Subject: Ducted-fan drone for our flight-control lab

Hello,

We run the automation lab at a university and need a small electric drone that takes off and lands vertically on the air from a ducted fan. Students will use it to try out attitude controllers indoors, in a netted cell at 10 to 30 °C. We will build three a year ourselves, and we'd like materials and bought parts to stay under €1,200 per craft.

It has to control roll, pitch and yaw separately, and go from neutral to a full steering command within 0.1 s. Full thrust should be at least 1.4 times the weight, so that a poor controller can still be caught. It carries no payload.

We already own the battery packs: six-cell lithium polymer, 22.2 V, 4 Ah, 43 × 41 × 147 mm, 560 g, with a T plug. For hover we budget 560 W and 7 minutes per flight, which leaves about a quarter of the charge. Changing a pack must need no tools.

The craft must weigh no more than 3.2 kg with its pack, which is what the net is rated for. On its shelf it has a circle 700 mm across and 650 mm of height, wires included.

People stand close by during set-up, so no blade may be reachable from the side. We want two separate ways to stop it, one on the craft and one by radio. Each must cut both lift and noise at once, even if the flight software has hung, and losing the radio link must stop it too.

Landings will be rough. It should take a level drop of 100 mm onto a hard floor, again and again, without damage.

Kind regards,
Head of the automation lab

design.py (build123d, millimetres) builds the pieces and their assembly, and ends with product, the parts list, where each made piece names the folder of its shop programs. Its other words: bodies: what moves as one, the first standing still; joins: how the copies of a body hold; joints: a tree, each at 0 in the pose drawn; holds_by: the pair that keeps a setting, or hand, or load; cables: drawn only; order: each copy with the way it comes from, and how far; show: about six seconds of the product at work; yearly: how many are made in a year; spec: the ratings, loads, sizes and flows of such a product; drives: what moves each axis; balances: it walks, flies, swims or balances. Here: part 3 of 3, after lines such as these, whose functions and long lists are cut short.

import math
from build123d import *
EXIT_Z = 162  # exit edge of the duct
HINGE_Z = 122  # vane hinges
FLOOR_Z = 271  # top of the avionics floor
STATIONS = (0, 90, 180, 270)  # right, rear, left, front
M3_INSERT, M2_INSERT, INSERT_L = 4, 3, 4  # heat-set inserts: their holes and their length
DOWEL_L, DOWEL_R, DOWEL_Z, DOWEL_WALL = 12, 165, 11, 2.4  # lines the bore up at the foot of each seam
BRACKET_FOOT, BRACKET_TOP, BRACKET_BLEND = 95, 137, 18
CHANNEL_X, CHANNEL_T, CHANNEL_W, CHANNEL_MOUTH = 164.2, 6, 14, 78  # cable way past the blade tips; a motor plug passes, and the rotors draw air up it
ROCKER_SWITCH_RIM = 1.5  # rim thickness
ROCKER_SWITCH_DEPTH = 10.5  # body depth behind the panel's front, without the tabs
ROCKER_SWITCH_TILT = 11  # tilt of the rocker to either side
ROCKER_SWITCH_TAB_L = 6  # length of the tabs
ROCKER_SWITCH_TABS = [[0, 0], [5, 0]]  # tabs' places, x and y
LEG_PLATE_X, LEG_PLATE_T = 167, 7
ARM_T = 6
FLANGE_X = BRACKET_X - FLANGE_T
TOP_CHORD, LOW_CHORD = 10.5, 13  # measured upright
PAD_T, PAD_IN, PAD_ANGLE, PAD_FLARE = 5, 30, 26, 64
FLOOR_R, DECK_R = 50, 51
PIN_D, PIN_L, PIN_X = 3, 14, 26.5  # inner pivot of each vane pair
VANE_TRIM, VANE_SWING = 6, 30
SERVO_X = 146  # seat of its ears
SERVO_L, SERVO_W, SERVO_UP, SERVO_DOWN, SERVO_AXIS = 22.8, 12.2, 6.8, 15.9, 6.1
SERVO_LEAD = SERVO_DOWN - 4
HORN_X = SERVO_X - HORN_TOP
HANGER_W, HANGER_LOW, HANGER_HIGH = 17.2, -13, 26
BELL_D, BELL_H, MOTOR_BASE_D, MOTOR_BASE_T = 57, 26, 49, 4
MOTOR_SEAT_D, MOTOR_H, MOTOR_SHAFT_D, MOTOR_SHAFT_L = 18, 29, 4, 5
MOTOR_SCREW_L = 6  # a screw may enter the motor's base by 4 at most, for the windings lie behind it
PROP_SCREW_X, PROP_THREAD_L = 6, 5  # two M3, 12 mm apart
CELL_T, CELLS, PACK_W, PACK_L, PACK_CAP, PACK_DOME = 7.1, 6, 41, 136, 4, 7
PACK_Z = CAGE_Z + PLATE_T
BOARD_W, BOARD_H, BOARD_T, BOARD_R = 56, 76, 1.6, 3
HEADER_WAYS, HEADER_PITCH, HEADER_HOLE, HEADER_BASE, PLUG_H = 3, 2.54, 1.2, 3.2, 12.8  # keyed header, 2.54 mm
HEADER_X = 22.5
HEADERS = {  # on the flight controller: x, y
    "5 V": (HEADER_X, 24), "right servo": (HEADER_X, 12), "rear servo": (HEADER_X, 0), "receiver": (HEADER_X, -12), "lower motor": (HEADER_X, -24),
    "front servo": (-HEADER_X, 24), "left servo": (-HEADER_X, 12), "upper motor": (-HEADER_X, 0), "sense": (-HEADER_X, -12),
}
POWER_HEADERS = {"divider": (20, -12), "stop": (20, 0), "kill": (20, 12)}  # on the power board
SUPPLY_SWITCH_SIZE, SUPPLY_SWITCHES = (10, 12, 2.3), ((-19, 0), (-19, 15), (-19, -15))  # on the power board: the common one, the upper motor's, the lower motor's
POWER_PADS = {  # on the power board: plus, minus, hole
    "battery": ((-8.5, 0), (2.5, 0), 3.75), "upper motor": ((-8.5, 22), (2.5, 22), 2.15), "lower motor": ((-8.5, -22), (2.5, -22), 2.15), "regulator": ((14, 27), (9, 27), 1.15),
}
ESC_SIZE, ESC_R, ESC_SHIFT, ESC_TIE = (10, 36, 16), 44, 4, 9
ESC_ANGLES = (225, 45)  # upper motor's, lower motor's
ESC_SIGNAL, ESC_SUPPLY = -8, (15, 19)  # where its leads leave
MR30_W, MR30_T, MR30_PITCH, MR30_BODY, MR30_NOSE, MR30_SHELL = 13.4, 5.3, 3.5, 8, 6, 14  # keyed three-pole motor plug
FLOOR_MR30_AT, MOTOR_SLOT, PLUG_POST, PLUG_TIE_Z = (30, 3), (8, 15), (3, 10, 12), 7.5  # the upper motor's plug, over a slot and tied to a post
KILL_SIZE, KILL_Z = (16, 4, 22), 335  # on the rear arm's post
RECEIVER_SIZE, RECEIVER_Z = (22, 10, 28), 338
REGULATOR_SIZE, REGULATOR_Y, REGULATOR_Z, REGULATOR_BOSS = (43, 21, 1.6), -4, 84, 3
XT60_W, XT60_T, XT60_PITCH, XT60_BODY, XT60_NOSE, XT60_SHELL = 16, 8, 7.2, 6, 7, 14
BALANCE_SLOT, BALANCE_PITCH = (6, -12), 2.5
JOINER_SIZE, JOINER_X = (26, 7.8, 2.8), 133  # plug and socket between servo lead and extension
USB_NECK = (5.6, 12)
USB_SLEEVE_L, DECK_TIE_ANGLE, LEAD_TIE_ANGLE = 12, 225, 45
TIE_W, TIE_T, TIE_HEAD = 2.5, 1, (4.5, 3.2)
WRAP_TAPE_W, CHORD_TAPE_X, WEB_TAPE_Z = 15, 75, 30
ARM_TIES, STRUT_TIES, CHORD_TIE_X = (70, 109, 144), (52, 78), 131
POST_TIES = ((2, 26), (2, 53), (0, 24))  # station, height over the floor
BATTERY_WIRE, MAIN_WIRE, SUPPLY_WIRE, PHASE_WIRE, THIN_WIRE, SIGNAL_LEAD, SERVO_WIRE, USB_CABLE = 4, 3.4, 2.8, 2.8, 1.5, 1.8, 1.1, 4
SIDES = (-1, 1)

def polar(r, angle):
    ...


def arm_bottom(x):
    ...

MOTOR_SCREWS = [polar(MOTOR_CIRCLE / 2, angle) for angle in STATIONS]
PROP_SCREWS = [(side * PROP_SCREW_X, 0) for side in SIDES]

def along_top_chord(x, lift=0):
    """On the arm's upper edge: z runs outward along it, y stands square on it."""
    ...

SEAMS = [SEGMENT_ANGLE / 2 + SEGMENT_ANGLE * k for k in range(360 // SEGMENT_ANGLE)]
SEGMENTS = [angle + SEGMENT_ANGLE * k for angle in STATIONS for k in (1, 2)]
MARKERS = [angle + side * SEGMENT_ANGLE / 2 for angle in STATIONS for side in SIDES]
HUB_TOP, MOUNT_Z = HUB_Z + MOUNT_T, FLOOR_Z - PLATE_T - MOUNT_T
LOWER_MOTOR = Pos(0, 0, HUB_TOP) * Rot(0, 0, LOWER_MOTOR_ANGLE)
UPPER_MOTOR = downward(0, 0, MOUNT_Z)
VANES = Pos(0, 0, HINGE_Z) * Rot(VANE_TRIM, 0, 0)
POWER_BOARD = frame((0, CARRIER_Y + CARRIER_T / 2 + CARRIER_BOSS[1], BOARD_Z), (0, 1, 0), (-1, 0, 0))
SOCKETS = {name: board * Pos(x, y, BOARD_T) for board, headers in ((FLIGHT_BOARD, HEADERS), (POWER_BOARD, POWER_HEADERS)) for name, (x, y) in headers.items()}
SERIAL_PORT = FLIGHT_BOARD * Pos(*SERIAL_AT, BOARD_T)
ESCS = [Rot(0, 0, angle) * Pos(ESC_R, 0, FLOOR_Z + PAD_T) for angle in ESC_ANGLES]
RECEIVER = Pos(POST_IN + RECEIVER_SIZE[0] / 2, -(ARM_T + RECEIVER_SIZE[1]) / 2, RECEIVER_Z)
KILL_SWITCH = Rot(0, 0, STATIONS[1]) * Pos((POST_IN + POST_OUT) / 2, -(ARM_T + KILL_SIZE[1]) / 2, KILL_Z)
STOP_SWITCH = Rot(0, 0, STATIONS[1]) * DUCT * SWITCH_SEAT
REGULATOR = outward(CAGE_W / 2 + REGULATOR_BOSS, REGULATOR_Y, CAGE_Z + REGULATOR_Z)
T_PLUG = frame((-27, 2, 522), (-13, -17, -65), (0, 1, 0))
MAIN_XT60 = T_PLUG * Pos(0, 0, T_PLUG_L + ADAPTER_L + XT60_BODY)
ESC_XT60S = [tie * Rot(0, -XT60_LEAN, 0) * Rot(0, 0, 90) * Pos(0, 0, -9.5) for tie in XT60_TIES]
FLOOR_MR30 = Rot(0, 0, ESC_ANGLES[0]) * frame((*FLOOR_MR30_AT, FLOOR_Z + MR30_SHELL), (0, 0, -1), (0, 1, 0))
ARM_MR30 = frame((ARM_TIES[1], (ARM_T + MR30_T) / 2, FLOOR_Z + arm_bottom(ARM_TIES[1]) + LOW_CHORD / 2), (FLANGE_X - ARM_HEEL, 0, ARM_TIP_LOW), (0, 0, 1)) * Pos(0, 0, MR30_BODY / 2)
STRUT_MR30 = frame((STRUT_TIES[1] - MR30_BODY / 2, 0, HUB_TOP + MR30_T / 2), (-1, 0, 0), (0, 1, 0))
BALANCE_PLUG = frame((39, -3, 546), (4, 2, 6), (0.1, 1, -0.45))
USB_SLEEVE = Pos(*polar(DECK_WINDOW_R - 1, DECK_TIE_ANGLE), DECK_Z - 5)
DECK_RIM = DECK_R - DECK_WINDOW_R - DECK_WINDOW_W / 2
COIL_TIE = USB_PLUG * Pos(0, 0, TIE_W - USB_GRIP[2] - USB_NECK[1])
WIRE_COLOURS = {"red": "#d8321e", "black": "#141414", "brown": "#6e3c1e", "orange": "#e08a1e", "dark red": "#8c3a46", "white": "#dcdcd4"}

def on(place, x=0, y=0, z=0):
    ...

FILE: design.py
def lead(d, colour, *corners, sweep=3.3):
    """A cable in straight runs, bent at each corner with a radius of sweep diameters, or as wide as the runs allow."""
    points = [Vector(corner) for corner in corners]
    ways = [(b - a).normalized() for a, b in zip(points, points[1:])]
    runs = [(b - a).length for a, b in zip(points, points[1:])]
    turns = [0, *(math.tan(math.radians(a.get_angle(b)) / 2) for a, b in zip(ways, ways[1:])), 0]
    through = [(points[0], ways[0])]
    for k in range(1, len(ways)):
        reach = turns[k] * min(sweep * d, runs[k - 1] / (turns[k - 1] + turns[k]), runs[k] / (turns[k] + turns[k + 1]))
        for point, way in ((points[k] - ways[k - 1] * reach, ways[k - 1]), (points[k] + ways[k] * reach, ways[k])):
            if (point - through[-1][0]).length > 0.5:
                through.append((point, way))
    through = [entry for entry in through if (points[-1] - entry[0]).length > 0.5] + [(points[-1], ways[-1])]
    return {"d": d, "finish": f"{WIRE_COLOURS[colour]} plastic", "through": [["frame", [round(v, 2) for v in point], [round(v, 3) for v in way]] for point, way in through]}


def from_plug(name):
    return [on(SERIAL_PORT if name == "serial" else SOCKETS[name], z=HEADER_BASE + PLUG_H + rise) for rise in (0, 6)]


def to_pad(name, pole, rise):
    return [on(POWER_BOARD, *POWER_PADS[name][pole], BOARD_T + z) for z in (rise, 0)]


def from_controller(place, x, y, rise):
    return [on(place, x, y, ESC_SIZE[2] + z) for z in (0, rise)]


POLES = ((0, "red"), (1, "black"))
UPPER_ESC, LOWER_ESC = ESCS
ESC_TOP = FLOOR_Z + PAD_T + ESC_SIZE[2]


def servo_leads(angle, side, header, *way_in):
    """The servo's flat lead up through the duct wall, and its extension along the arm to the flight controller."""
    place, exit_x, exit_z = Rot(0, 0, angle), SERVO_X + SERVO_LEAD - 0.5, HINGE_Z - SERVO_AXIS
    chord = lambda x, y, lift: on(place * along_top_chord(x), y, lift)
    joiner = lambda y, end: on(place * along_top_chord(JOINER_X), y, JOINER_SIZE[2] / 2, end * JOINER_SIZE[0] / 2)
    strands = []
    for k, colour in enumerate(("brown", "red", "orange")):
        y, beside = (k - 1) * SERVO_WIRE, (k - 1) * SERVO_WIRE + side * 4.9
        corners = [(exit_x, y, exit_z), (exit_x, y, exit_z - 4), (LEG_PLATE_X - 2, y, exit_z - 4), (LEG_PLATE_X - 2, y, HINGE_Z + HANGER_HIGH + 3),
                   (CHANNEL_X, beside, EXIT_Z - 3), (CHANNEL_X, beside, EXIT_Z + CHANNEL_MOUTH + 6), (FLANGE_X - 1, beside, EXIT_Z + BRACKET_FOOT - 4), (FLANGE_X - 1, beside, EXIT_Z + BRACKET_TOP + 7)]
        strands.append(lead(SERVO_WIRE, colour, *[on(place, *corner) for corner in corners], chord(FLANGE_X - 9, y, JOINER_SIZE[2] / 2), joiner(y, 1)))
    lift = SIGNAL_LEAD / 2 + 0.15
    extension = lead(SIGNAL_LEAD, "dark red", chord(JOINER_X, 0, lift) + (joiner(0, -1) - joiner(0, 0)), chord(CHORD_TAPE_X - 8, 0, lift), *way_in, *from_plug(header)[::-1])
    return [*strands, extension]


def motor_pin(place, k, end, reach):
    """A lead straight out of a motor plug pair: end -1 is the socket, toward the speed controller, and 1 the plug."""
    return [on(place, (k - 1) * MR30_PITCH, 0, (MR30_SHELL if end > 0 else -MR30_BODY) + end * z) for z in (0, reach)]


def lower_motor_leads(k):
    """Along the right arm to a plug, an extension down through the duct wall to a plug on the right strut, and the motor's own lead."""
    step = PHASE_WIRE + 0.05
    behind, spread = (ARM_T + PHASE_WIRE) / 2 + 0.1, (k - 1) * step
    chord = lambda x: (x, behind, FLOOR_Z + arm_bottom(x) + LOW_CHORD / 2 + spread)
    down, channel, top = FLANGE_X - 5 + spread, CHANNEL_W / 2 - 1.55 * step + spread, HUB_TOP + PHASE_WIRE / 2 + 0.3
    return [
        lead(PHASE_WIRE, "black", *from_controller(LOWER_ESC, -spread, 0, 11 + spread), (52 + spread, 31, ESC_TOP + 11 + spread), (54 + spread, 18, chord(54)[2]), chord(ARM_TIES[0] - 4.5), chord(ARM_TIES[1] - 16), *motor_pin(ARM_MR30, k, -1, 4)[::-1]),
        lead(PHASE_WIRE, "black", *motor_pin(ARM_MR30, k, 1, 4), chord(ARM_TIES[2] - 5), chord(down), (down, behind, EXIT_Z + BRACKET_FOOT - 4), (CHANNEL_X, channel, EXIT_Z + CHANNEL_MOUTH + 3),
             (CHANNEL_X, channel, EXIT_Z - 10), (142, behind + 4 + spread, EXIT_Z - 10), (118, behind + 4 + spread, top + 7), (100, spread, top + 5), *motor_pin(STRUT_MR30, k, -1, 7)[::-1]),
        lead(PHASE_WIRE, "black", *motor_pin(STRUT_MR30, k, 1, 2), (STRUT_TIES[0] + 2, spread, top), (MOTOR_BASE_D / 2 - 8.3, spread, top)),
    ]

def upper_motor_leads(k):
    """Over to the plug that stands in the floor's slot, and on under the floor to the motor."""
    y, level = (k - 1) * (PHASE_WIRE + 0.05), MOUNT_Z - PHASE_WIRE / 2 - 0.8
    return [
        lead(PHASE_WIRE, "black", *from_controller(UPPER_ESC, 2, y + 1, 8), *motor_pin(FLOOR_MR30, k, -1, 7)[::-1]),
        lead(PHASE_WIRE, "black", motor_pin(FLOOR_MR30, k, 1, 0)[0], *[on(Rot(0, 0, ESC_ANGLES[0]), r, y, level) for r in (FLOOR_MR30_AT[0], MOTOR_BASE_D / 2 - 7)]),
    ]


def power_leads(pole, colour):
    sign = SIDES[pole]
    pin = sign * XT60_PITCH / 2
    tied = polar(DECK_R - DECK_RIM - (MAIN_WIRE + 0.2) * (pole + 0.5), LEAD_TIE_ANGLE)
    front, rear = [[on(place, pin, 0, -XT60_BODY - reach) for reach in (0, 22)] for place in ESC_XT60S]
    return [
        lead(MAIN_WIRE, colour, on(MAIN_XT60, pin, 0, XT60_SHELL), on(MAIN_XT60, pin, 0, XT60_SHELL + 11), *[Vector(corner) + Vector(0.6, -2.2, 2.9) * pole for corner in ((-22, -38, 447), (22, -40, 454), (49, -21, 476))],
             (56 - 3.5 * pole, 10, 486 + 2 * pole), (47 - 3.5 * pole, 25 - pole, 440), (*tied, 400), (*tied, 344 + 4 * pole), *to_pad("battery", pole, 26 + 2 * pole), sweep=6),
        lead(SUPPLY_WIRE, colour, *front, (42 - 3 * pole, -41 + 2 * pole, 286), (40 - 3 * pole, -28, 310), (40 - 3 * pole, -28, 356),
             (34 - 3 * pole, -10, 356), (34 - 3 * pole, 17 - 3 * pole, 356), *to_pad("upper motor", pole, 16 - 3 * pole), sweep=5),
        lead(SUPPLY_WIRE, colour, *rear, (-38 + 4 * pole, 45 - 2 * pole, 286), (-26 + 4 * pole, 22 + 3 * pole, 286 + 11 * pole), *to_pad("lower motor", pole, 20 + 4 * pole), sweep=5),
        *[lead(SUPPLY_WIRE, colour, on(plug, pin, 0, XT60_SHELL), on(plug, pin, 0, XT60_SHELL + 9), on(esc, -3, ESC_SUPPLY[pole] - 4, 58), *from_controller(esc, 0, ESC_SUPPLY[pole], 14)[::-1]) for plug, esc in zip(ESC_XT60S, ESCS)],
        lead(THIN_WIRE, colour, on(REGULATOR, REGULATOR_SIZE[0] / 2, -3 + sign * 2.5, 5), on(REGULATOR, REGULATOR_SIZE[0] / 2 + 7, -3 + sign * 2.5, 5), (28 + 2 * pole, 36, 418),
             (19 + 1.6 * pole, 32, 392), (19 + 1.6 * pole, 32, 356), (0, 22, 353 - 2 * pole), *to_pad("regulator", pole, 12)),
        lead(THIN_WIRE, colour, on(REGULATOR, -REGULATOR_SIZE[0] / 2, -3 + sign * 2.5, 5), on(REGULATOR, -REGULATOR_SIZE[0] / 2 - 7, -3 + sign * 2.5, 5), (30 + 2 * pole, -30, 414),
             (23 + 2 * pole, -30, 392), (23 + 2 * pole, -30, 360), (HEADER_X + 2 * pole, -38, 353), *[point + (0, 0, pole * HEADER_PITCH) for point in from_plug("5 V")[::-1]]),
    ]


def stop_lead(pole):
    """From the power board along the rear arm, and down the duct wall's cable way to a tab of the stop switch."""
    place, rise = Rot(0, 0, STATIONS[1]), -SIDES[pole] * (SIGNAL_LEAD + 0.1) / 2
    beside = (ARM_T + SIGNAL_LEAD) / 2 + 0.1
    chord = lambda x: on(place, x, beside, FLOOR_Z + arm_bottom(x) + LOW_CHORD / 2 + rise)
    down, tab = FLANGE_X - 2.5 + rise, [on(STOP_SWITCH, *ROCKER_SWITCH_TABS[pole], -ROCKER_SWITCH_DEPTH - ROCKER_SWITCH_TAB_L - z) for z in (5 + rise, 0)]
    return lead(THIN_WIRE, "white", *[point + (0, 0, -SIDES[pole] * HEADER_PITCH) for point in from_plug("stop")], (-15, 30, 304 + 2 * rise), (-beside - 2, 52, 282 + 1.5 * rise), chord(ARM_TIES[0] - 6), chord(down),
                on(place, down, beside, EXIT_Z + BRACKET_FOOT - 6), on(place, CHANNEL_X + rise, beside + rise, EXIT_Z + CHANNEL_MOUTH + 4 + rise), *tab)


def usb_cable():
    """From its sleeve in the deck, a little over three turns round the cage, and over the regulator to its plug."""
    heights = (392, 391, 389, 385, 377.4, 381, 394, 394, 391, 386, 399, 402, 402, 388)
    radii = (42, 42, 47, 45, 46, 45, 47, 45, 44, 43.5, 47, 45, 43, 42)
    between = lambda values, k: (values[k // 2] + values[(k + 1) // 2]) / 2
    coil = [(*polar(between(radii, k) / math.cos(math.pi / 8), DECK_TIE_ANGLE - 22.5 + 45 * k), between(heights, k)) for k in range(2, 27)]
    coil += [on(COIL_TIE, 0, -(USB_NECK[0] + USB_CABLE) / 2, z) for z in (16, -5)]
    return lead(USB_CABLE, "black", on(USB_SLEEVE, z=USB_SLEEVE_L), on(USB_SLEEVE, z=USB_SLEEVE_L + 16), *coil, (48, 6, 440), (47, 8, 470), (58, -18, 462), (55, -14, 430),
                on(COIL_TIE, z=-12), on(COIL_TIE, z=-TIE_W), sweep=12)


def balance_wire(k):
    """From one cell's tab out through the cap."""
    x, y = BALANCE_SLOT
    way = k - CELLS / 2
    return lead(SERVO_WIRE, "black" if k else "red", (x + 1.2 * way, y, PACK_Z + PACK_L), (x + 1.2 * way, y, 534 - 1.2 * way), (26, -9 + 1.2 * way, 534 - 0.6 * way),
                on(BALANCE_PLUG, BALANCE_PITCH * way, 0, -7), on(BALANCE_PLUG, BALANCE_PITCH * way), sweep=5)


# Rails
# 22.2 V, 26 to 32 A in hover and 55 A at most: battery, 12 AWG to its T plug, the adapter's 60 A fuse, XT60 (the isolator), 14 AWG silicone
#   wire to the power board, tied to the deck's rim. From there each 40 A speed controller is fed through a MOSFET that both share, one of its own, a 40 A fuse,
#   16 AWG and an XT60, and its motor (27 A at most) through 16 AWG phase leads and MR30 plugs. Each controller's signal lead goes
#   to the flight controller. The pack has no protection circuit, which would cut the rotors in flight: the speed controllers
#   throttle back at low voltage, and their speed limit is set to 8,500 rpm.
# 5 V, 5 A: the regulator, fed from the power board through a 3 A fuse, ahead of the MOSFETs; it supplies the flight controller and, through it,
#   four servos (0.8 A each at stall), the receiver and its kill switch.
# 3.3 V, 0.15 A: made on the flight controller for the processor, the inertial sensor and the barometer.
# Stop: the gates of all three MOSFETs are held on through the stop switch and the radio kill switch in series. Either of them, a lost link
#   or a broken lead cuts the supply of both rotors, with no processor in the way. The craft is armed by radio, hands clear.
# The power board's divider reports the battery's voltage. The USB serial cable ends in the only four-way plug, which carries no supply.
CABLES = [
    *[cable for pole, colour in POLES for cable in power_leads(pole, colour)],
    *[cable for k in range(3) for cable in lower_motor_leads(k) + upper_motor_leads(k)],
    *[stop_lead(pole) for pole, _ in POLES],
    lead(SIGNAL_LEAD, "dark red", *[on(RECEIVER, 7, 0, -RECEIVER_SIZE[2] / 2 - z) for z in (0, 8)], (57, 10, 316), (26, 48, 340), *[on(KILL_SWITCH, 4, 0, KILL_SIZE[2] / 2 + z) for z in (8, 0)]),
    lead(SIGNAL_LEAD, "white", *[on(KILL_SWITCH, -4, 0, KILL_SIZE[2] / 2 + z) for z in (0, 7)], (3, 28, 353), (-15, 27, 342), *from_plug("kill")[::-1]),
    *servo_leads(0, -1, "right servo", (60, -8, 362), (46, -22, 357), (36, -37, 337)),
    *servo_leads(90, -1, "rear servo", (8, 60, 362), (16, 44, 352), (32, 22, 326), (32, -14, 319), (33, -37, 319)),
    *servo_leads(180, 1, "left servo", (-60, -8, 362), (-46, -14, 352), (-36, -37, 335)),
    *servo_leads(270, -1, "front servo", (-8, -60, 362), (-20, -50, 347)),
    lead(SIGNAL_LEAD, "white", *from_plug("upper motor"), (-37, -36, 319), *from_controller(UPPER_ESC, 0, ESC_SIGNAL, 14)[::-1]),
    lead(SIGNAL_LEAD, "white", *from_plug("lower motor"), (32, -37, 295), (32, -10, 295), (32, 10, 304), *from_controller(LOWER_ESC, 0, ESC_SIGNAL, 12)[::-1]),
    lead(SIGNAL_LEAD, "dark red", *from_plug("receiver"), (46, -37, 307), on(RECEIVER, -5, 0, -RECEIVER_SIZE[2] / 2 - 17), on(RECEIVER, -5, 0, -RECEIVER_SIZE[2] / 2)),
    lead(SIGNAL_LEAD, "red", *from_plug("sense"), (-35, -37, 307), (-32, -8, 307), (-33, 23, 307), *from_plug("divider")[::-1]),
    lead(SIGNAL_LEAD, "black", *from_plug("serial"), (-20, -37, 350), on(USB_SLEEVE, z=-5), on(USB_SLEEVE)),
    usb_cable(),
    *[balance_wire(k) for k in range(CELLS + 1)],
]


# Product


def copies(name, first, count=1):
    return [f"{name}-{k}" for k in range(first, first + count)]


def share(name, station, each):
    """The copies of a piece that belong to one station."""
    return copies(name, station * each + 1, each)


def radial(angle, sense=1):
    return [round(sense * v, 3) for v in polar(1, angle)] + [0]


def put(names, way, travel=30):
    return {"put": names, "from": list(way), "travel": travel}


def wound(names):
    return {"put": names, "in_place": "wound"}


def made(folder, material, finish, **more):
    return {"folder": folder, "material": material, "finish": finish, **more}


def bought(name, material, finish, grams, **more):
    return {"bought": name, "material": material, "finish": finish, "grams": grams, **more}


def tapped(places, start, end):
    return [{"male": False, "d": 3, "pitch": 0.5, "from": [x, y, start], "to": [x, y, end]} for x, y in places]


def axis_of(place, sense=1):
    return [round(sense * v, 3) for v in on(place, z=1) - place.position]


UP, DOWN, FRONT, REAR = (0, 0, 1), (0, 0, -1), (0, -1, 0), (0, 1, 0)
SIDE_NAMES = ("right", "rear", "left", "front")
BLACK, WHITE, GREY, YELLOW = "#161616 plastic", "#eeeade plastic", "#6a6c72 plastic", "#e0ac10 plastic"
ANODISED = "#6a6c72 anodised"
MOTOR = "brushless outrunner motor 5010, 450 KV, 25.2 V, 30 A, shaft 4"
SERVO_UNIT = "hobby servo micro 13 g, metal gears, potentiometer, 5 V, 0.18 N m"
PACK = "lithium polymer battery 6S 22.2 V 4 Ah 30C, with T plug and balance plug"
ADAPTER = "adapter lead, T plug to XT60, with a 60 A fuse"
REGULATOR_UNIT = "step-down regulator module, 8 to 32 V in, 5 V 5 A out"
USB_LEAD = "USB serial cable 3.3 V, USB-A plug, 1.2 m"
STOP_UNIT = "rectangular rocker switch 15 x 10.5, cut-out 13.5 x 8.5, 1-pole, 3 A"
STATION_NAMES = ("Duct station-1", "Switch station-1", "Duct station-2", "Duct station-3")
RING = [name for k, station in enumerate(STATION_NAMES) for name in (station, *share("Duct segment", k, 2))]
SEAM_PAIRS = list(zip(RING, RING[1:] + RING[:1]))
HALF_RING = len(RING) // 2
INSERTS = [  # the inserts of one name, the piece that they are set in, and the side that they come from
    *[(share(f"{name} insert", k, each), f"{host}-{k + 1}", way) for k, angle in enumerate(STATIONS) for name, each, host, way in (
        ("Hub", 2, "Strut", UP), ("Station", 2, "Strut", radial(angle, -1)), ("Leg", 1, "Leg plate", radial(angle, -1)), ("Hanger", 2, "Servo hanger", radial(angle)),
        ("Floor", 2, "Arm", DOWN), ("Deck", 2, "Arm", UP), ("Bracket", 4, "Arm", radial(angle, -1)))],
    (share("Carrier insert", 0, 2), "Board carrier-1", DOWN), (share("Carrier insert", 1, 2), "Board carrier-1", UP), (copies("Board insert", 1, 4), "Board carrier-1", REAR),
]


def with_inserts(name):
    return [{"put": [name]}, *[put(inserts, way, 10) for inserts, host, way in INSERTS if host == name]]


def screws(name, first, count):
    return copies(f"{name} screw, nylon patch", first, count)


def half_ring(first):
    """Each piece is pushed onto the dowel of its seam and keyed at once, before the next comes."""
    steps = [{"put": [RING[first]]}]
    for k in range(first, first + HALF_RING - 1):
        onward = radial(SEAMS[k] + 90)
        steps += [put([f"Seam dowel-{k + 1}"], onward, 15), put([RING[k + 1]], onward, 15), put([f"Seam key-{k + 1}"], UP, 50)]
    return steps


def steering_unit(k):
    """Servo, vane pair and leg plate of one station go together on the bench, and then in from the side."""
    out, into = radial(STATIONS[k]), radial(STATIONS[k], -1)
    one = lambda name: share(name, k, 1)
    across = lambda sense: radial(STATIONS[k] + 90, sense)
    skins = share("Vane skin", k, 4)
    return [
        {"group": f"{SIDE_NAMES[k]} vanes", "steps": [
            {"put": one("Vane pair")}, put(skins[:1], across(-1), 10), put(skins[3:], across(1), 10),
            put(skins[1:3], axis_of(Rot(0, 0, STATIONS[k]) * VANES, -1), 60)]},
        {"group": f"{SIDE_NAMES[k]} plate", "steps": with_inserts(*one("Leg plate"))},
        {"group": f"{SIDE_NAMES[k]} steering", "steps": [
            *with_inserts(*one("Servo hanger")),
            put(one("Servo") + one("Servo output") + one("Servo horn"), across(1)), put(share("Servo screw", k, 2), into, 15),
            put([f"@{SIDE_NAMES[k]} vanes"], DOWN, 60) | {"path": [[4 * v for v in into], [4 * into[0], 4 * into[1], -60]]}, put(share("Horn screw", k, 2), into, 15),
            put([f"@{SIDE_NAMES[k]} plate"], out), put(screws("Hanger", 2 * k + 1, 2), out, 15)]},
        put([f"@{SIDE_NAMES[k]} steering"], out, 160), put(screws("Station", 2 * k + 1, 2), out),
        put(one("Leg"), DOWN, 80), put(screws("Leg", k + 1, 1), out, 15), wound(one("Leg tie")),
    ]


def motor_unit(n):
    return [f"Motor {part}-{n}" for part in ("base", "stator", "bell")]


CLOSING = radial(SEAMS[HALF_RING - 1] + 90)
ORDER = [
    *half_ring(0), {"group": "half ring", "steps": half_ring(HALF_RING)},
    put([f"Seam dowel-{n}" for n in (HALF_RING, len(RING))], CLOSING, 15), put(["@half ring"], CLOSING, 30), put([f"Seam key-{n}" for n in (HALF_RING, len(RING))], UP, 50),
    put(copies("Marker tape", 1, len(MARKERS)), UP, 15), *[put([f"Warning label-{k + 1}"], radial(angle), 15) for k, angle in enumerate(SEGMENTS[::2])], put(["Stop switch-1", "Stop switch rocker-1"], axis_of(STOP_SWITCH), 25),
    *[{"group": f"{SIDE_NAMES[k]} strut", "steps": [*with_inserts(f"Strut-{k + 1}"), put(share("Pivot pin", k, 1), radial(angle), 20)]} for k, angle in enumerate(STATIONS)],
    {"group": "lower cross", "steps": [
        {"put": ["Hub plate-1"]}, *[put([f"@{side} strut"], DOWN, 40) for side in SIDE_NAMES], put(screws("Hub", 1, 8), UP, 15),
        put(motor_unit(1), UP), put(screws("Motor", 1, 4), DOWN, 50)]},
    put(["@lower cross"], DOWN, 60),  # the ring lies on its brackets for this, so that the cross rests in its four seats
    *[step for k in range(len(STATIONS)) for step in steering_unit(k)],
    put(["Motor plug-3"], UP), put(["Motor socket-3"], UP) | {"path": [[MR30_NOSE + 1, 0, 0], [MR30_NOSE + 1, 0, 30]]},
    wound(copies("Foot wrap", 1, 2)), wound(["Foot tie-1", "Strut tie-1", "Socket tie-1", "Spare tie-1"]),
    put(["Lower propeller-1"], UP, 100), put(screws("Propeller", 1, 2), UP, 15),
    {"group": "flight board", "steps": [{"put": ["Flight controller-1"]}, put([*copies("Header", 1, len(HEADERS)), "Serial header-1"], FRONT, 10)]},  # headers and leads are soldered to the loose boards
    {"group": "supply board", "steps": [{"put": ["Power board-1"]}, put(copies("Supply switch", 1, len(SUPPLY_SWITCHES)), REAR, 10), put(copies("Header", len(HEADERS) + 1, len(POWER_HEADERS)), REAR, 10)]},
    {"group": "boards", "steps": [
        *with_inserts("Board carrier-1"), put(copies("Board damper", 1, 4), FRONT, 10), put(["@flight board"], FRONT, 10),
        put(["@supply board"], REAR, 15), put(screws("Board", 1, 4), REAR, 15)]},
    *[{"group": f"{side} arm", "steps": with_inserts(f"Arm-{k + 1}")} for k, side in enumerate(SIDE_NAMES)],
    {"group": "upper drive", "steps": [{"put": ["Motor mount-1"]}, put(motor_unit(2), DOWN), put(screws("Motor", 5, 4), UP, 15)]},
    {"group": "upper frame", "steps": [
        {"put": ["Avionics floor-1"]}, put(["@boards"], UP), put(screws("Carrier", 1, 2), DOWN, 15),
        *[put([f"@{side} arm"], UP, 110) for side in SIDE_NAMES], put(["Motor plug-1"], DOWN, 25), put(["@upper drive"], DOWN), put(screws("Floor", 1, 8), DOWN, 40),
        put(["Motor socket-1"], UP) | {"path": [[0, 0, MR30_NOSE + 1], [*polar(30, ESC_ANGLES[0]), MR30_NOSE + 1]]}, wound(["Floor tie-1"]),
        *[put([f"Speed controller-{k + 1}"], radial(angle)) for k, angle in enumerate(ESC_ANGLES)], wound(copies("Controller tie", 1, 2)),
        put([*copies("Header plug", 1, len(HEADERS)), "Serial plug-1"], FRONT, 10), put(copies("Header plug", len(HEADERS) + 1, len(POWER_HEADERS)), REAR, 15),
        put(["Receiver-1"], FRONT), put(["Kill switch-1"], (1, 0, 0), 10), wound(["Receiver tie-1", "Kill switch tie-1"]),
        put(["Upper deck-1"], UP), put(screws("Carrier", 3, 2), UP, 15), put(["Battery cage-1"], UP), put(screws("Deck", 1, 8), UP),
        *[put([f"Grip pad-{k + 1}"], UP, 100) | {"path": [[*polar(-5, angle), 0], [*polar(-5, angle), 100]]} for k, angle in enumerate(STATIONS)],
        put(["Regulator-1", "Regulator parts-1"], (1, 0, 0)), put(copies("Regulator screw", 1, 2), (1, 0, 0), 20),
        put(["Upper propeller-1"], DOWN), put(screws("Propeller", 3, 2), DOWN, 15)]},
    put(["@upper frame"], UP, 100),
    *[put(screws("Lip", 2 * k + 1, 2) + screws("Bracket", 2 * k + 1, 2), radial(angle)) for k, angle in enumerate(STATIONS)],
    put(["Motor socket-2"], REAR), put(["Motor plug-2"], axis_of(ARM_MR30), 10),
    put(copies("Servo plug", 1, 4), UP), *[wound(copies(name, 1, 4)) for name in ("Chord tape", "Plug tape", "Web tape", "Chord tie")],
    wound([*copies("Arm tie", 1, 2), "Phase tie-1"]), wound(copies("Stop lead tie", 1, 2)), wound(copies("Post tie", 1, len(POST_TIES))),
    *[step for k, place in enumerate(ESC_XT60S) for step in (put([f"XT60 plug-{k + 2}"], (-SIDES[k], 0, 0)), put([f"XT60 socket-{k + 1}"], axis_of(place, -1), 15))],
    wound([*copies("Plug tie", 1, 2), "Lead tie-1"]),
    {"put": ["USB plug-1", "USB plug shell-1", "USB cable sleeve-1"], "in_place": "threaded"}, wound(["Deck tie-1", "Coil tie-1"]),  # the two ends of the cable that is wound round the cage
    put(["Battery-1", "Battery cap-1", "Battery plus lead-1", "Battery minus lead-1", "Battery plug-1", "Balance plug-1"], UP, 120),
    put(["Adapter plug-1", "Adapter sleeve-1", "Main fuse-1", "Adapter collar-1", "Adapter socket-1"], axis_of(T_PLUG), 15), put(["XT60 plug-1"], axis_of(T_PLUG), 15),
]

product = {
    "name": "Ducted-fan VTOL research drone",
    "yearly": 3,
    "pieces": {
        "Duct station": made("duct_station", "PLA", BLACK),
        "Switch station": made("switch_station", "PLA", BLACK),
        "Duct segment": made("duct_segment", "PLA", BLACK),
        "Seam key": made("seam_key", "PLA", BLACK),
        "Hub plate": made("hub_plate", "aluminium 6061-T6", ANODISED),
        "Motor mount": made("motor_mount", "aluminium 6061-T6", ANODISED),
        "Strut": made("strut", "PETG", WHITE),
        "Leg plate": made("leg_plate", "PETG", BLACK),
        "Leg": made("leg", "PA6", WHITE),
        "Servo hanger": made("servo_hanger", "PETG", BLACK),
        "Vane pair": made("vane_pair", "PETG", YELLOW),
        "Vane skin": made("vane_skin", "PET", "clear"),
        "Avionics floor": made("avionics_floor", "PETG", GREY),
        "Arm": made("arm", "PETG", WHITE),
        "Upper deck": made("upper_deck", "PETG", WHITE),
        "Battery cage": made("battery_cage", "PETG", WHITE),
        "Grip pad": made("grip_pad", "foam", "black foam"),
        "Board carrier": made("board_carrier", "PETG", WHITE),
        "Flight controller": made("flight_controller", "FR4", "#14532d plastic"),
        "Power board": made("power_board", "FR4", "#14532d plastic"),
        # Each rotor alone gives about 23 N at 8,500 rpm and 0.48 N m, and both together 38 N; the craft hovers on 0.29 N m each at 2.4 kg, and on 0.35 at 2.8 kg.
        "Motor base": bought(MOTOR, "aluminium 7075", "black anodised", 25, threads=tapped(MOTOR_SCREWS, 0, MOTOR_BASE_T)),
        "Motor stator": bought(MOTOR, "copper on silicon steel", "copper", 75),
        "Motor bell": bought(MOTOR, "aluminium and steel", BLACK, 70, threads=tapped(PROP_SCREWS, MOTOR_H, MOTOR_H - PROP_THREAD_L)),
        "Lower propeller": bought("propeller 13 x 6.5, carbon, anticlockwise, tips trimmed to 316, then balanced to 1 g mm", "carbon fibre", BLACK, 22),
        "Upper propeller": bought("propeller 13 x 6.5, carbon, clockwise, tips trimmed to 316, then balanced to 1 g mm", "carbon fibre", BLACK, 22),
        "Servo": bought(SERVO_UNIT, "pa6, glass-filled", BLACK, 12.7),
        "Servo output": bought(SERVO_UNIT, "brass", "brass", 0.7),
        "Servo horn": bought(SERVO_UNIT, "pa6", BLACK, 0.6),
        "Battery": bought(PACK, "lithium polymer cells in foil", "#b4b4b0 paint", 512),
        "Battery cap": bought(PACK, "pvc", "#dcdcd8 plastic", 35),
        "Battery plus lead": bought(PACK, "insulated copper wire", f"{WIRE_COLOURS['red']} plastic", 4),
        "Battery minus lead": bought(PACK, "insulated copper wire", BLACK, 4),
        "Battery plug": bought(PACK, "pa6", "#7a2830 plastic", 3),
        "Balance plug": bought(PACK, "pa6", "white plastic", 1),
        "Adapter plug": bought(ADAPTER, "pa6", "#7a2830 plastic", 2.5),
        "Adapter sleeve": bought(ADAPTER, "copper wire in pvc", BLACK, 5),
        "Main fuse": bought(ADAPTER, "ceramic", "white plastic", 0.4),
        "Adapter collar": bought(ADAPTER, "pa6", "#e8b018 plastic", 1),
        "Adapter socket": bought(ADAPTER, "pa6", "#e8b018 plastic", 3),
        "XT60 socket": bought("XT60 socket, 60 A", "pa6", "#e8b018 plastic", 3.5),
        "XT60 plug": bought("XT60 plug, 60 A", "pa6", "#e8b018 plastic", 3.5),
        "Motor socket": bought("MR30 socket, three poles, keyed, 30 A", "pa6", BLACK, 1.5),
        "Motor plug": bought("MR30 plug, three poles, keyed, 30 A", "pa6", BLACK, 1.5),
        "Stop switch": bought(STOP_UNIT, "pa66", BLACK, 1.4),
        "Stop switch rocker": bought(STOP_UNIT, "pa66", "#c0281e plastic", 0.5),
        "Kill switch": bought("receiver-controlled MOSFET switch, 5 V, 30 V 3 A output, opens on loss of signal, in shrink sleeve", "circuit board in pvc", BLACK, 1.5),
        "Supply switch": bought("power MOSFET 60 V, 0.75 mohm, leadless case 10 x 12", "copper in epoxy", BLACK, 0.8),
        "Speed controller": bought("brushless speed controller 40 A, 6S, with low-voltage cut-off and settable speed limit, in shrink sleeve", "circuit board in pvc", "#241c34 plastic", 16),
        "Receiver": bought("radio receiver 2.4 GHz, 5 V, serial output and a servo channel", "circuit board in abs", "#2a0c10 plastic", 7),
        "Regulator": bought(REGULATOR_UNIT, "FR4", "#1c4890 plastic", 8),
        "Regulator parts": bought(REGULATOR_UNIT, "ferrite and aluminium", "#303038 plastic", 8),
        "Header": bought("keyed pin header 1x3, 2.54 mm pitch, 4 A", "brass pins in pa6", BLACK, 0.3),
        "Header plug": bought("keyed crimp plug 1x3, 2.54 mm pitch, 4 A", "pa6", BLACK, 0.4),
        "Serial header": bought("keyed pin header 1x4, 2.54 mm pitch, 4 A", "brass pins in pa6", BLACK, 0.4),
        "Serial plug": bought("keyed crimp plug 1x4, 2.54 mm pitch, 4 A", "pa6", BLACK, 0.5),
        "Servo plug": bought("servo extension plug and socket, three ways", "pa6", BLACK, 1),
        "USB plug": bought(USB_LEAD, "pvc", BLACK, 8),
        "USB plug shell": bought(USB_LEAD, "stainless steel 304", "nickel", 1.3),
        "USB cable sleeve": bought(USB_LEAD, "pvc", BLACK, 0.3),
        "Board damper": bought("damping ball for flight controllers, silicone, 7.5 x 6, for 4 mm holes, 0.5 N/mm", "silicone", "black rubber", 0.3),
        "Marker tape": bought("marking tape, green, 12 mm", "pvc", "#3cb04c plastic", 0.1),
        "Warning label": bought("printed vinyl label 60 x 24: stop switch off during set-up, arm by radio, hands clear", "pvc", YELLOW, 0.3),
        "Foot wrap": bought("rubber tape, amber, 20 mm, wound thick", "rubber", "#cdb878 rubber", 2),
        "Chord tape": bought("insulating tape, black, 15 mm, round a lead", "pvc", BLACK, 0.3),
        "Plug tape": bought("insulating tape, black, 15 mm, round a plug", "pvc", BLACK, 0.3),
        "Web tape": bought("insulating tape, black, 12 mm", "pvc", BLACK, 0.2),
        **{f"{name} tie": bought(f"nylon cable tie, 2.5 wide, 80 N, cut to suit the {name.lower()}", "pa6", "#4a2450 plastic", 0.3) for name in ("Arm", "Phase", "Floor", "Strut", "Socket", "Stop lead", "Post", "Chord", "Controller", "Receiver", "Kill switch", "Deck", "Lead", "Foot")},
        **{f"{name} tie": bought(f"nylon cable tie, black, 2.5 wide, 80 N, cut to suit the {name.lower()}", "pa6", BLACK, 0.3) for name in ("Plug", "Coil")},
        "Spare tie": bought("nylon cable tie, natural, 2.5 wide, 80 N, cut to suit the strut", "pa6", WHITE, 0.3),
        "Leg tie": bought("nylon cable tie, natural, 3.6 wide, 180 N, cut to suit the leg", "pa6", "#d8d6c8 plastic", 0.4),  # a drop of 200 mm pulls it with 110 N
        "Pivot pin": {"bought": f"ISO2338 {PIN_D}x{PIN_L}"},
        "Seam dowel": {"bought": f"ISO2338 {PIN_D}x{DOWEL_L}"},
        **{f"{name} insert": {"bought": f"INSERT M3x{INSERT_L}"} for name in ("Hub", "Station", "Hanger", "Floor", "Bracket", "Deck", "Carrier", "Board")},
        "Leg insert": {"bought": f"INSERT M2x{INSERT_L}"},
        "Motor screw, nylon patch": {"bought": f"ISO4762 M3x{MOTOR_SCREW_L}"},  # all machine screws are bought with a dry locking patch; a liquid lock would crack the PETG
        "Propeller screw, nylon patch": {"bought": "ISO4762 M3x10"},  # an L key reaches them between the rotors
        **{f"{name} screw, nylon patch": {"bought": f"ISO7045 {size}"} for size, names in (
            ("M2x14", ["Leg"]), ("M3x6", ["Board"]), ("M3x8", ["Hub", "Carrier"]), ("M3x12", ["Hanger", "Floor", "Bracket", "Deck"]), ("M3x20", ["Station", "Lip"])) for name in names},
        **{f"{name} screw": {"bought": "TAPPING 2x8"} for name in ("Servo", "Horn", "Regulator")},
    },
    "bodies": {
        "frame": RING,
        "lower rotor": ["Motor bell-1", "Lower propeller-1", *screws("Propeller", 1, 2)],
        "upper rotor": ["Motor bell-2", "Upper propeller-1", *screws("Propeller", 3, 2)],
        "stop rocker": ["Stop switch rocker-1"],
        **{f"{side} vanes": [f"Vane pair-{k + 1}", f"Servo output-{k + 1}", f"Servo horn-{k + 1}", *share("Vane skin", k, 4), *share("Horn screw", k, 2)] for k, side in enumerate(SIDE_NAMES)},
    },
    "joins": [
        *[[a, b, "glue"] for a, b in SEAM_PAIRS],
        *[[f"Seam {part}-{k + 1}", name, "glue"] for k, pair in enumerate(SEAM_PAIRS) for name in pair for part in ("key", "dowel")],
        *[[tape, name, "glue"] for k, name in enumerate(STATION_NAMES) for tape in share("Marker tape", k, 2)],
        *[[f"Warning label-{k + 1}", f"Duct segment-{2 * k + 1}", "glue"] for k in range(4)],
        ["Stop switch-1", "Switch station-1", "snap"],
        *[[f"Pivot pin-{k + 1}", f"Strut-{k + 1}", "glue"] for k in range(4)],
        *[[film, f"Vane pair-{k + 1}", "glue"] for k in range(4) for film in share("Vane skin", k, 4)],
        *[[insert, host, "press"] for inserts, host, _ in INSERTS for insert in inserts],  # knurled, and melted in with a hot tip
        *[[pad, "Battery cage-1", "glue"] for pad in copies("Grip pad", 1, 4)],
        *[[damper, name, "snap"] for damper in copies("Board damper", 1, 4) for name in ("Board carrier-1", "Flight controller-1")],
        ["Battery-1", "Battery cage-1", "rests"],  # it stands on the cage's foot, and the four foam pads also grip it by friction
        *[[f"Header-{k + 1}", "Flight controller-1" if name in HEADERS else "Power board-1", "solder"] for k, name in enumerate(SOCKETS)],
        *[[f"Header plug-{k + 1}", f"Header-{k + 1}", "press"] for k in range(len(SOCKETS))],  # held by sprung contacts and a friction ramp
        *[[name, "Power board-1", "solder"] for name in copies("Supply switch", 1, len(SUPPLY_SWITCHES))],
        ["Serial header-1", "Flight controller-1", "solder"], ["Serial plug-1", "Serial header-1", "press"],
        *[[f"Battery {pole} lead-1", name, "solder"] for pole in ("plus", "minus") for name in ("Battery-1", "Battery plug-1")],
        ["Adapter plug-1", "Battery plug-1", "press"], ["XT60 plug-1", "Adapter socket-1", "press"],  # sprung contacts, parted by hand
        *[[f"XT60 plug-{n + 1}", f"XT60 socket-{n}", "press"] for n in (1, 2)], *[[f"Motor plug-{n}", f"Motor socket-{n}", "press"] for n in (1, 2, 3)],
        *[[f"Controller tie-{n}", name, "tie"] for n in (1, 2) for name in (f"Speed controller-{n}", "Avionics floor-1")],
        *[["Receiver tie-1", name, "tie"] for name in ("Receiver-1", "Arm-1")], *[["Kill switch tie-1", name, "tie"] for name in ("Kill switch-1", "Arm-2")],
        *[[f"{name}-{n}", f"Arm-{n}", "glue"] for name in ("Chord tape", "Plug tape", "Web tape") for n in range(1, 5)],
        *[[f"Plug tape-{n}", f"Servo plug-{n}", "glue"] for n in range(1, 5)],
        *[[name, "Arm-1", "tie"] for name in (*copies("Arm tie", 1, 2), "Phase tie-1")], ["Phase tie-1", "Motor socket-2", "tie"],
        *[["Floor tie-1", name, "tie"] for name in ("Motor plug-1", "Avionics floor-1")],
        *[[f"Post tie-{n}", f"Arm-{k + 1}", "tie"] for n, (k, _) in enumerate(POST_TIES, 1)],
        *[[f"Chord tie-{n}", f"{name}-{n}", "tie"] for n in range(1, 5) for name in ("Servo plug", "Arm")],
        *[[name, "Arm-2", "tie"] for name in copies("Stop lead tie", 1, 2)],
        ["Strut tie-1", "Strut-1", "tie"], *[["Socket tie-1", name, "tie"] for name in ("Motor socket-3", "Strut-1")], ["Spare tie-1", "Strut-3", "tie"],
        *[[f"Leg tie-{n}", f"{name}-{n}", "tie"] for n in range(1, 5) for name in ("Leg", "Leg plate")], ["Foot tie-1", "Leg-1", "tie"],
        *[[f"Plug tie-{n}", name, "tie"] for n, arm in ((1, "Arm-4"), (2, "Arm-2")) for name in (f"XT60 plug-{n + 1}", arm)],
        *[[name, "Upper deck-1", "tie"] for name in ("Deck tie-1", "Lead tie-1")], ["Coil tie-1", "USB plug-1", "tie"],
        ["Foot wrap-1", "Leg-1", "glue"], ["Foot wrap-2", "Leg-3", "glue"],  # like the other tapes, it holds by its own adhesive
    ],
    "joints": [
        {"name": "lower rotor", "type": "hinge", "on": "frame", "moves": "lower rotor", "at": [0, 0, HUB_TOP], "axis": UP},
        {"name": "upper rotor", "type": "hinge", "on": "frame", "moves": "upper rotor", "at": [0, 0, MOUNT_Z], "axis": DOWN},
        *[{"name": f"{side} vanes", "type": "hinge", "on": "frame", "moves": f"{side} vanes", "at": [*polar(HORN_X, angle), HINGE_Z], "axis": radial(angle),
           "range": [-VANE_SWING - VANE_TRIM, VANE_SWING - VANE_TRIM]} for side, angle in zip(SIDE_NAMES, STATIONS)],
        {"name": "stop switch", "type": "hinge", "on": "frame", "moves": "stop rocker", "at": list(on(STOP_SWITCH, z=ROCKER_SWITCH_RIM / 2)), "axis": axis_of(STOP_SWITCH * Rot(-90, 0, 0)),
         "range": [0, 2 * ROCKER_SWITCH_TILT], "holds_by": ["Stop switch-1", "Stop switch rocker-1"]},
    ],
    "drives": [
        *[{"joint": f"{name} rotor", "by": [f"Motor stator-{n}", f"Motor bell-{n}"], "rated": 0.4, "peak": 0.6, "speed": 8500 * 6} for n, name in ((1, "lower"), (2, "upper"))],
        *[{"joint": f"{side} vanes", "by": [f"Servo-{k + 1}", f"Servo output-{k + 1}"], "rated": 0.06, "peak": 0.18, "speed": 600} for k, side in enumerate(SIDE_NAMES)],
    ],
    "balances": True,
    "cables": CABLES,
    "order": ORDER,
    "show": [
        {"light": True, "seconds": 0.2}, {"move": {"stop switch": 2 * ROCKER_SWITCH_TILT}, "seconds": 0.2},
        *[{"move": {"lower rotor": 720 * (k + 1), "upper rotor": 720 * (k + 1), **{f"{side} vanes": sense * VANE_SWING - VANE_TRIM for side, sense in zip(SIDE_NAMES, senses)}}, "seconds": 0.75, "steady": True}
          for k, senses in enumerate(((0, 0, 0, 0), (1, 0, -1, 0), (-1, 0, 1, 0), (0, 1, 0, -1), (0, -1, 0, 1), (1, 1, 1, 1), (-1, -1, -1, -1), (0, 0, 0, 0)))],
    ],
    "spec": {
        "grams": 2400, "volts": 22.2, "watts": 560, "run_hours": 0.12,
        "loads": [{"on": f"Motor base-{n}", "newtons": 23, "way": UP, "at": list(place.position)} for n, place in enumerate((LOWER_MOTOR, UPPER_MOTOR), 1)],
    },
}
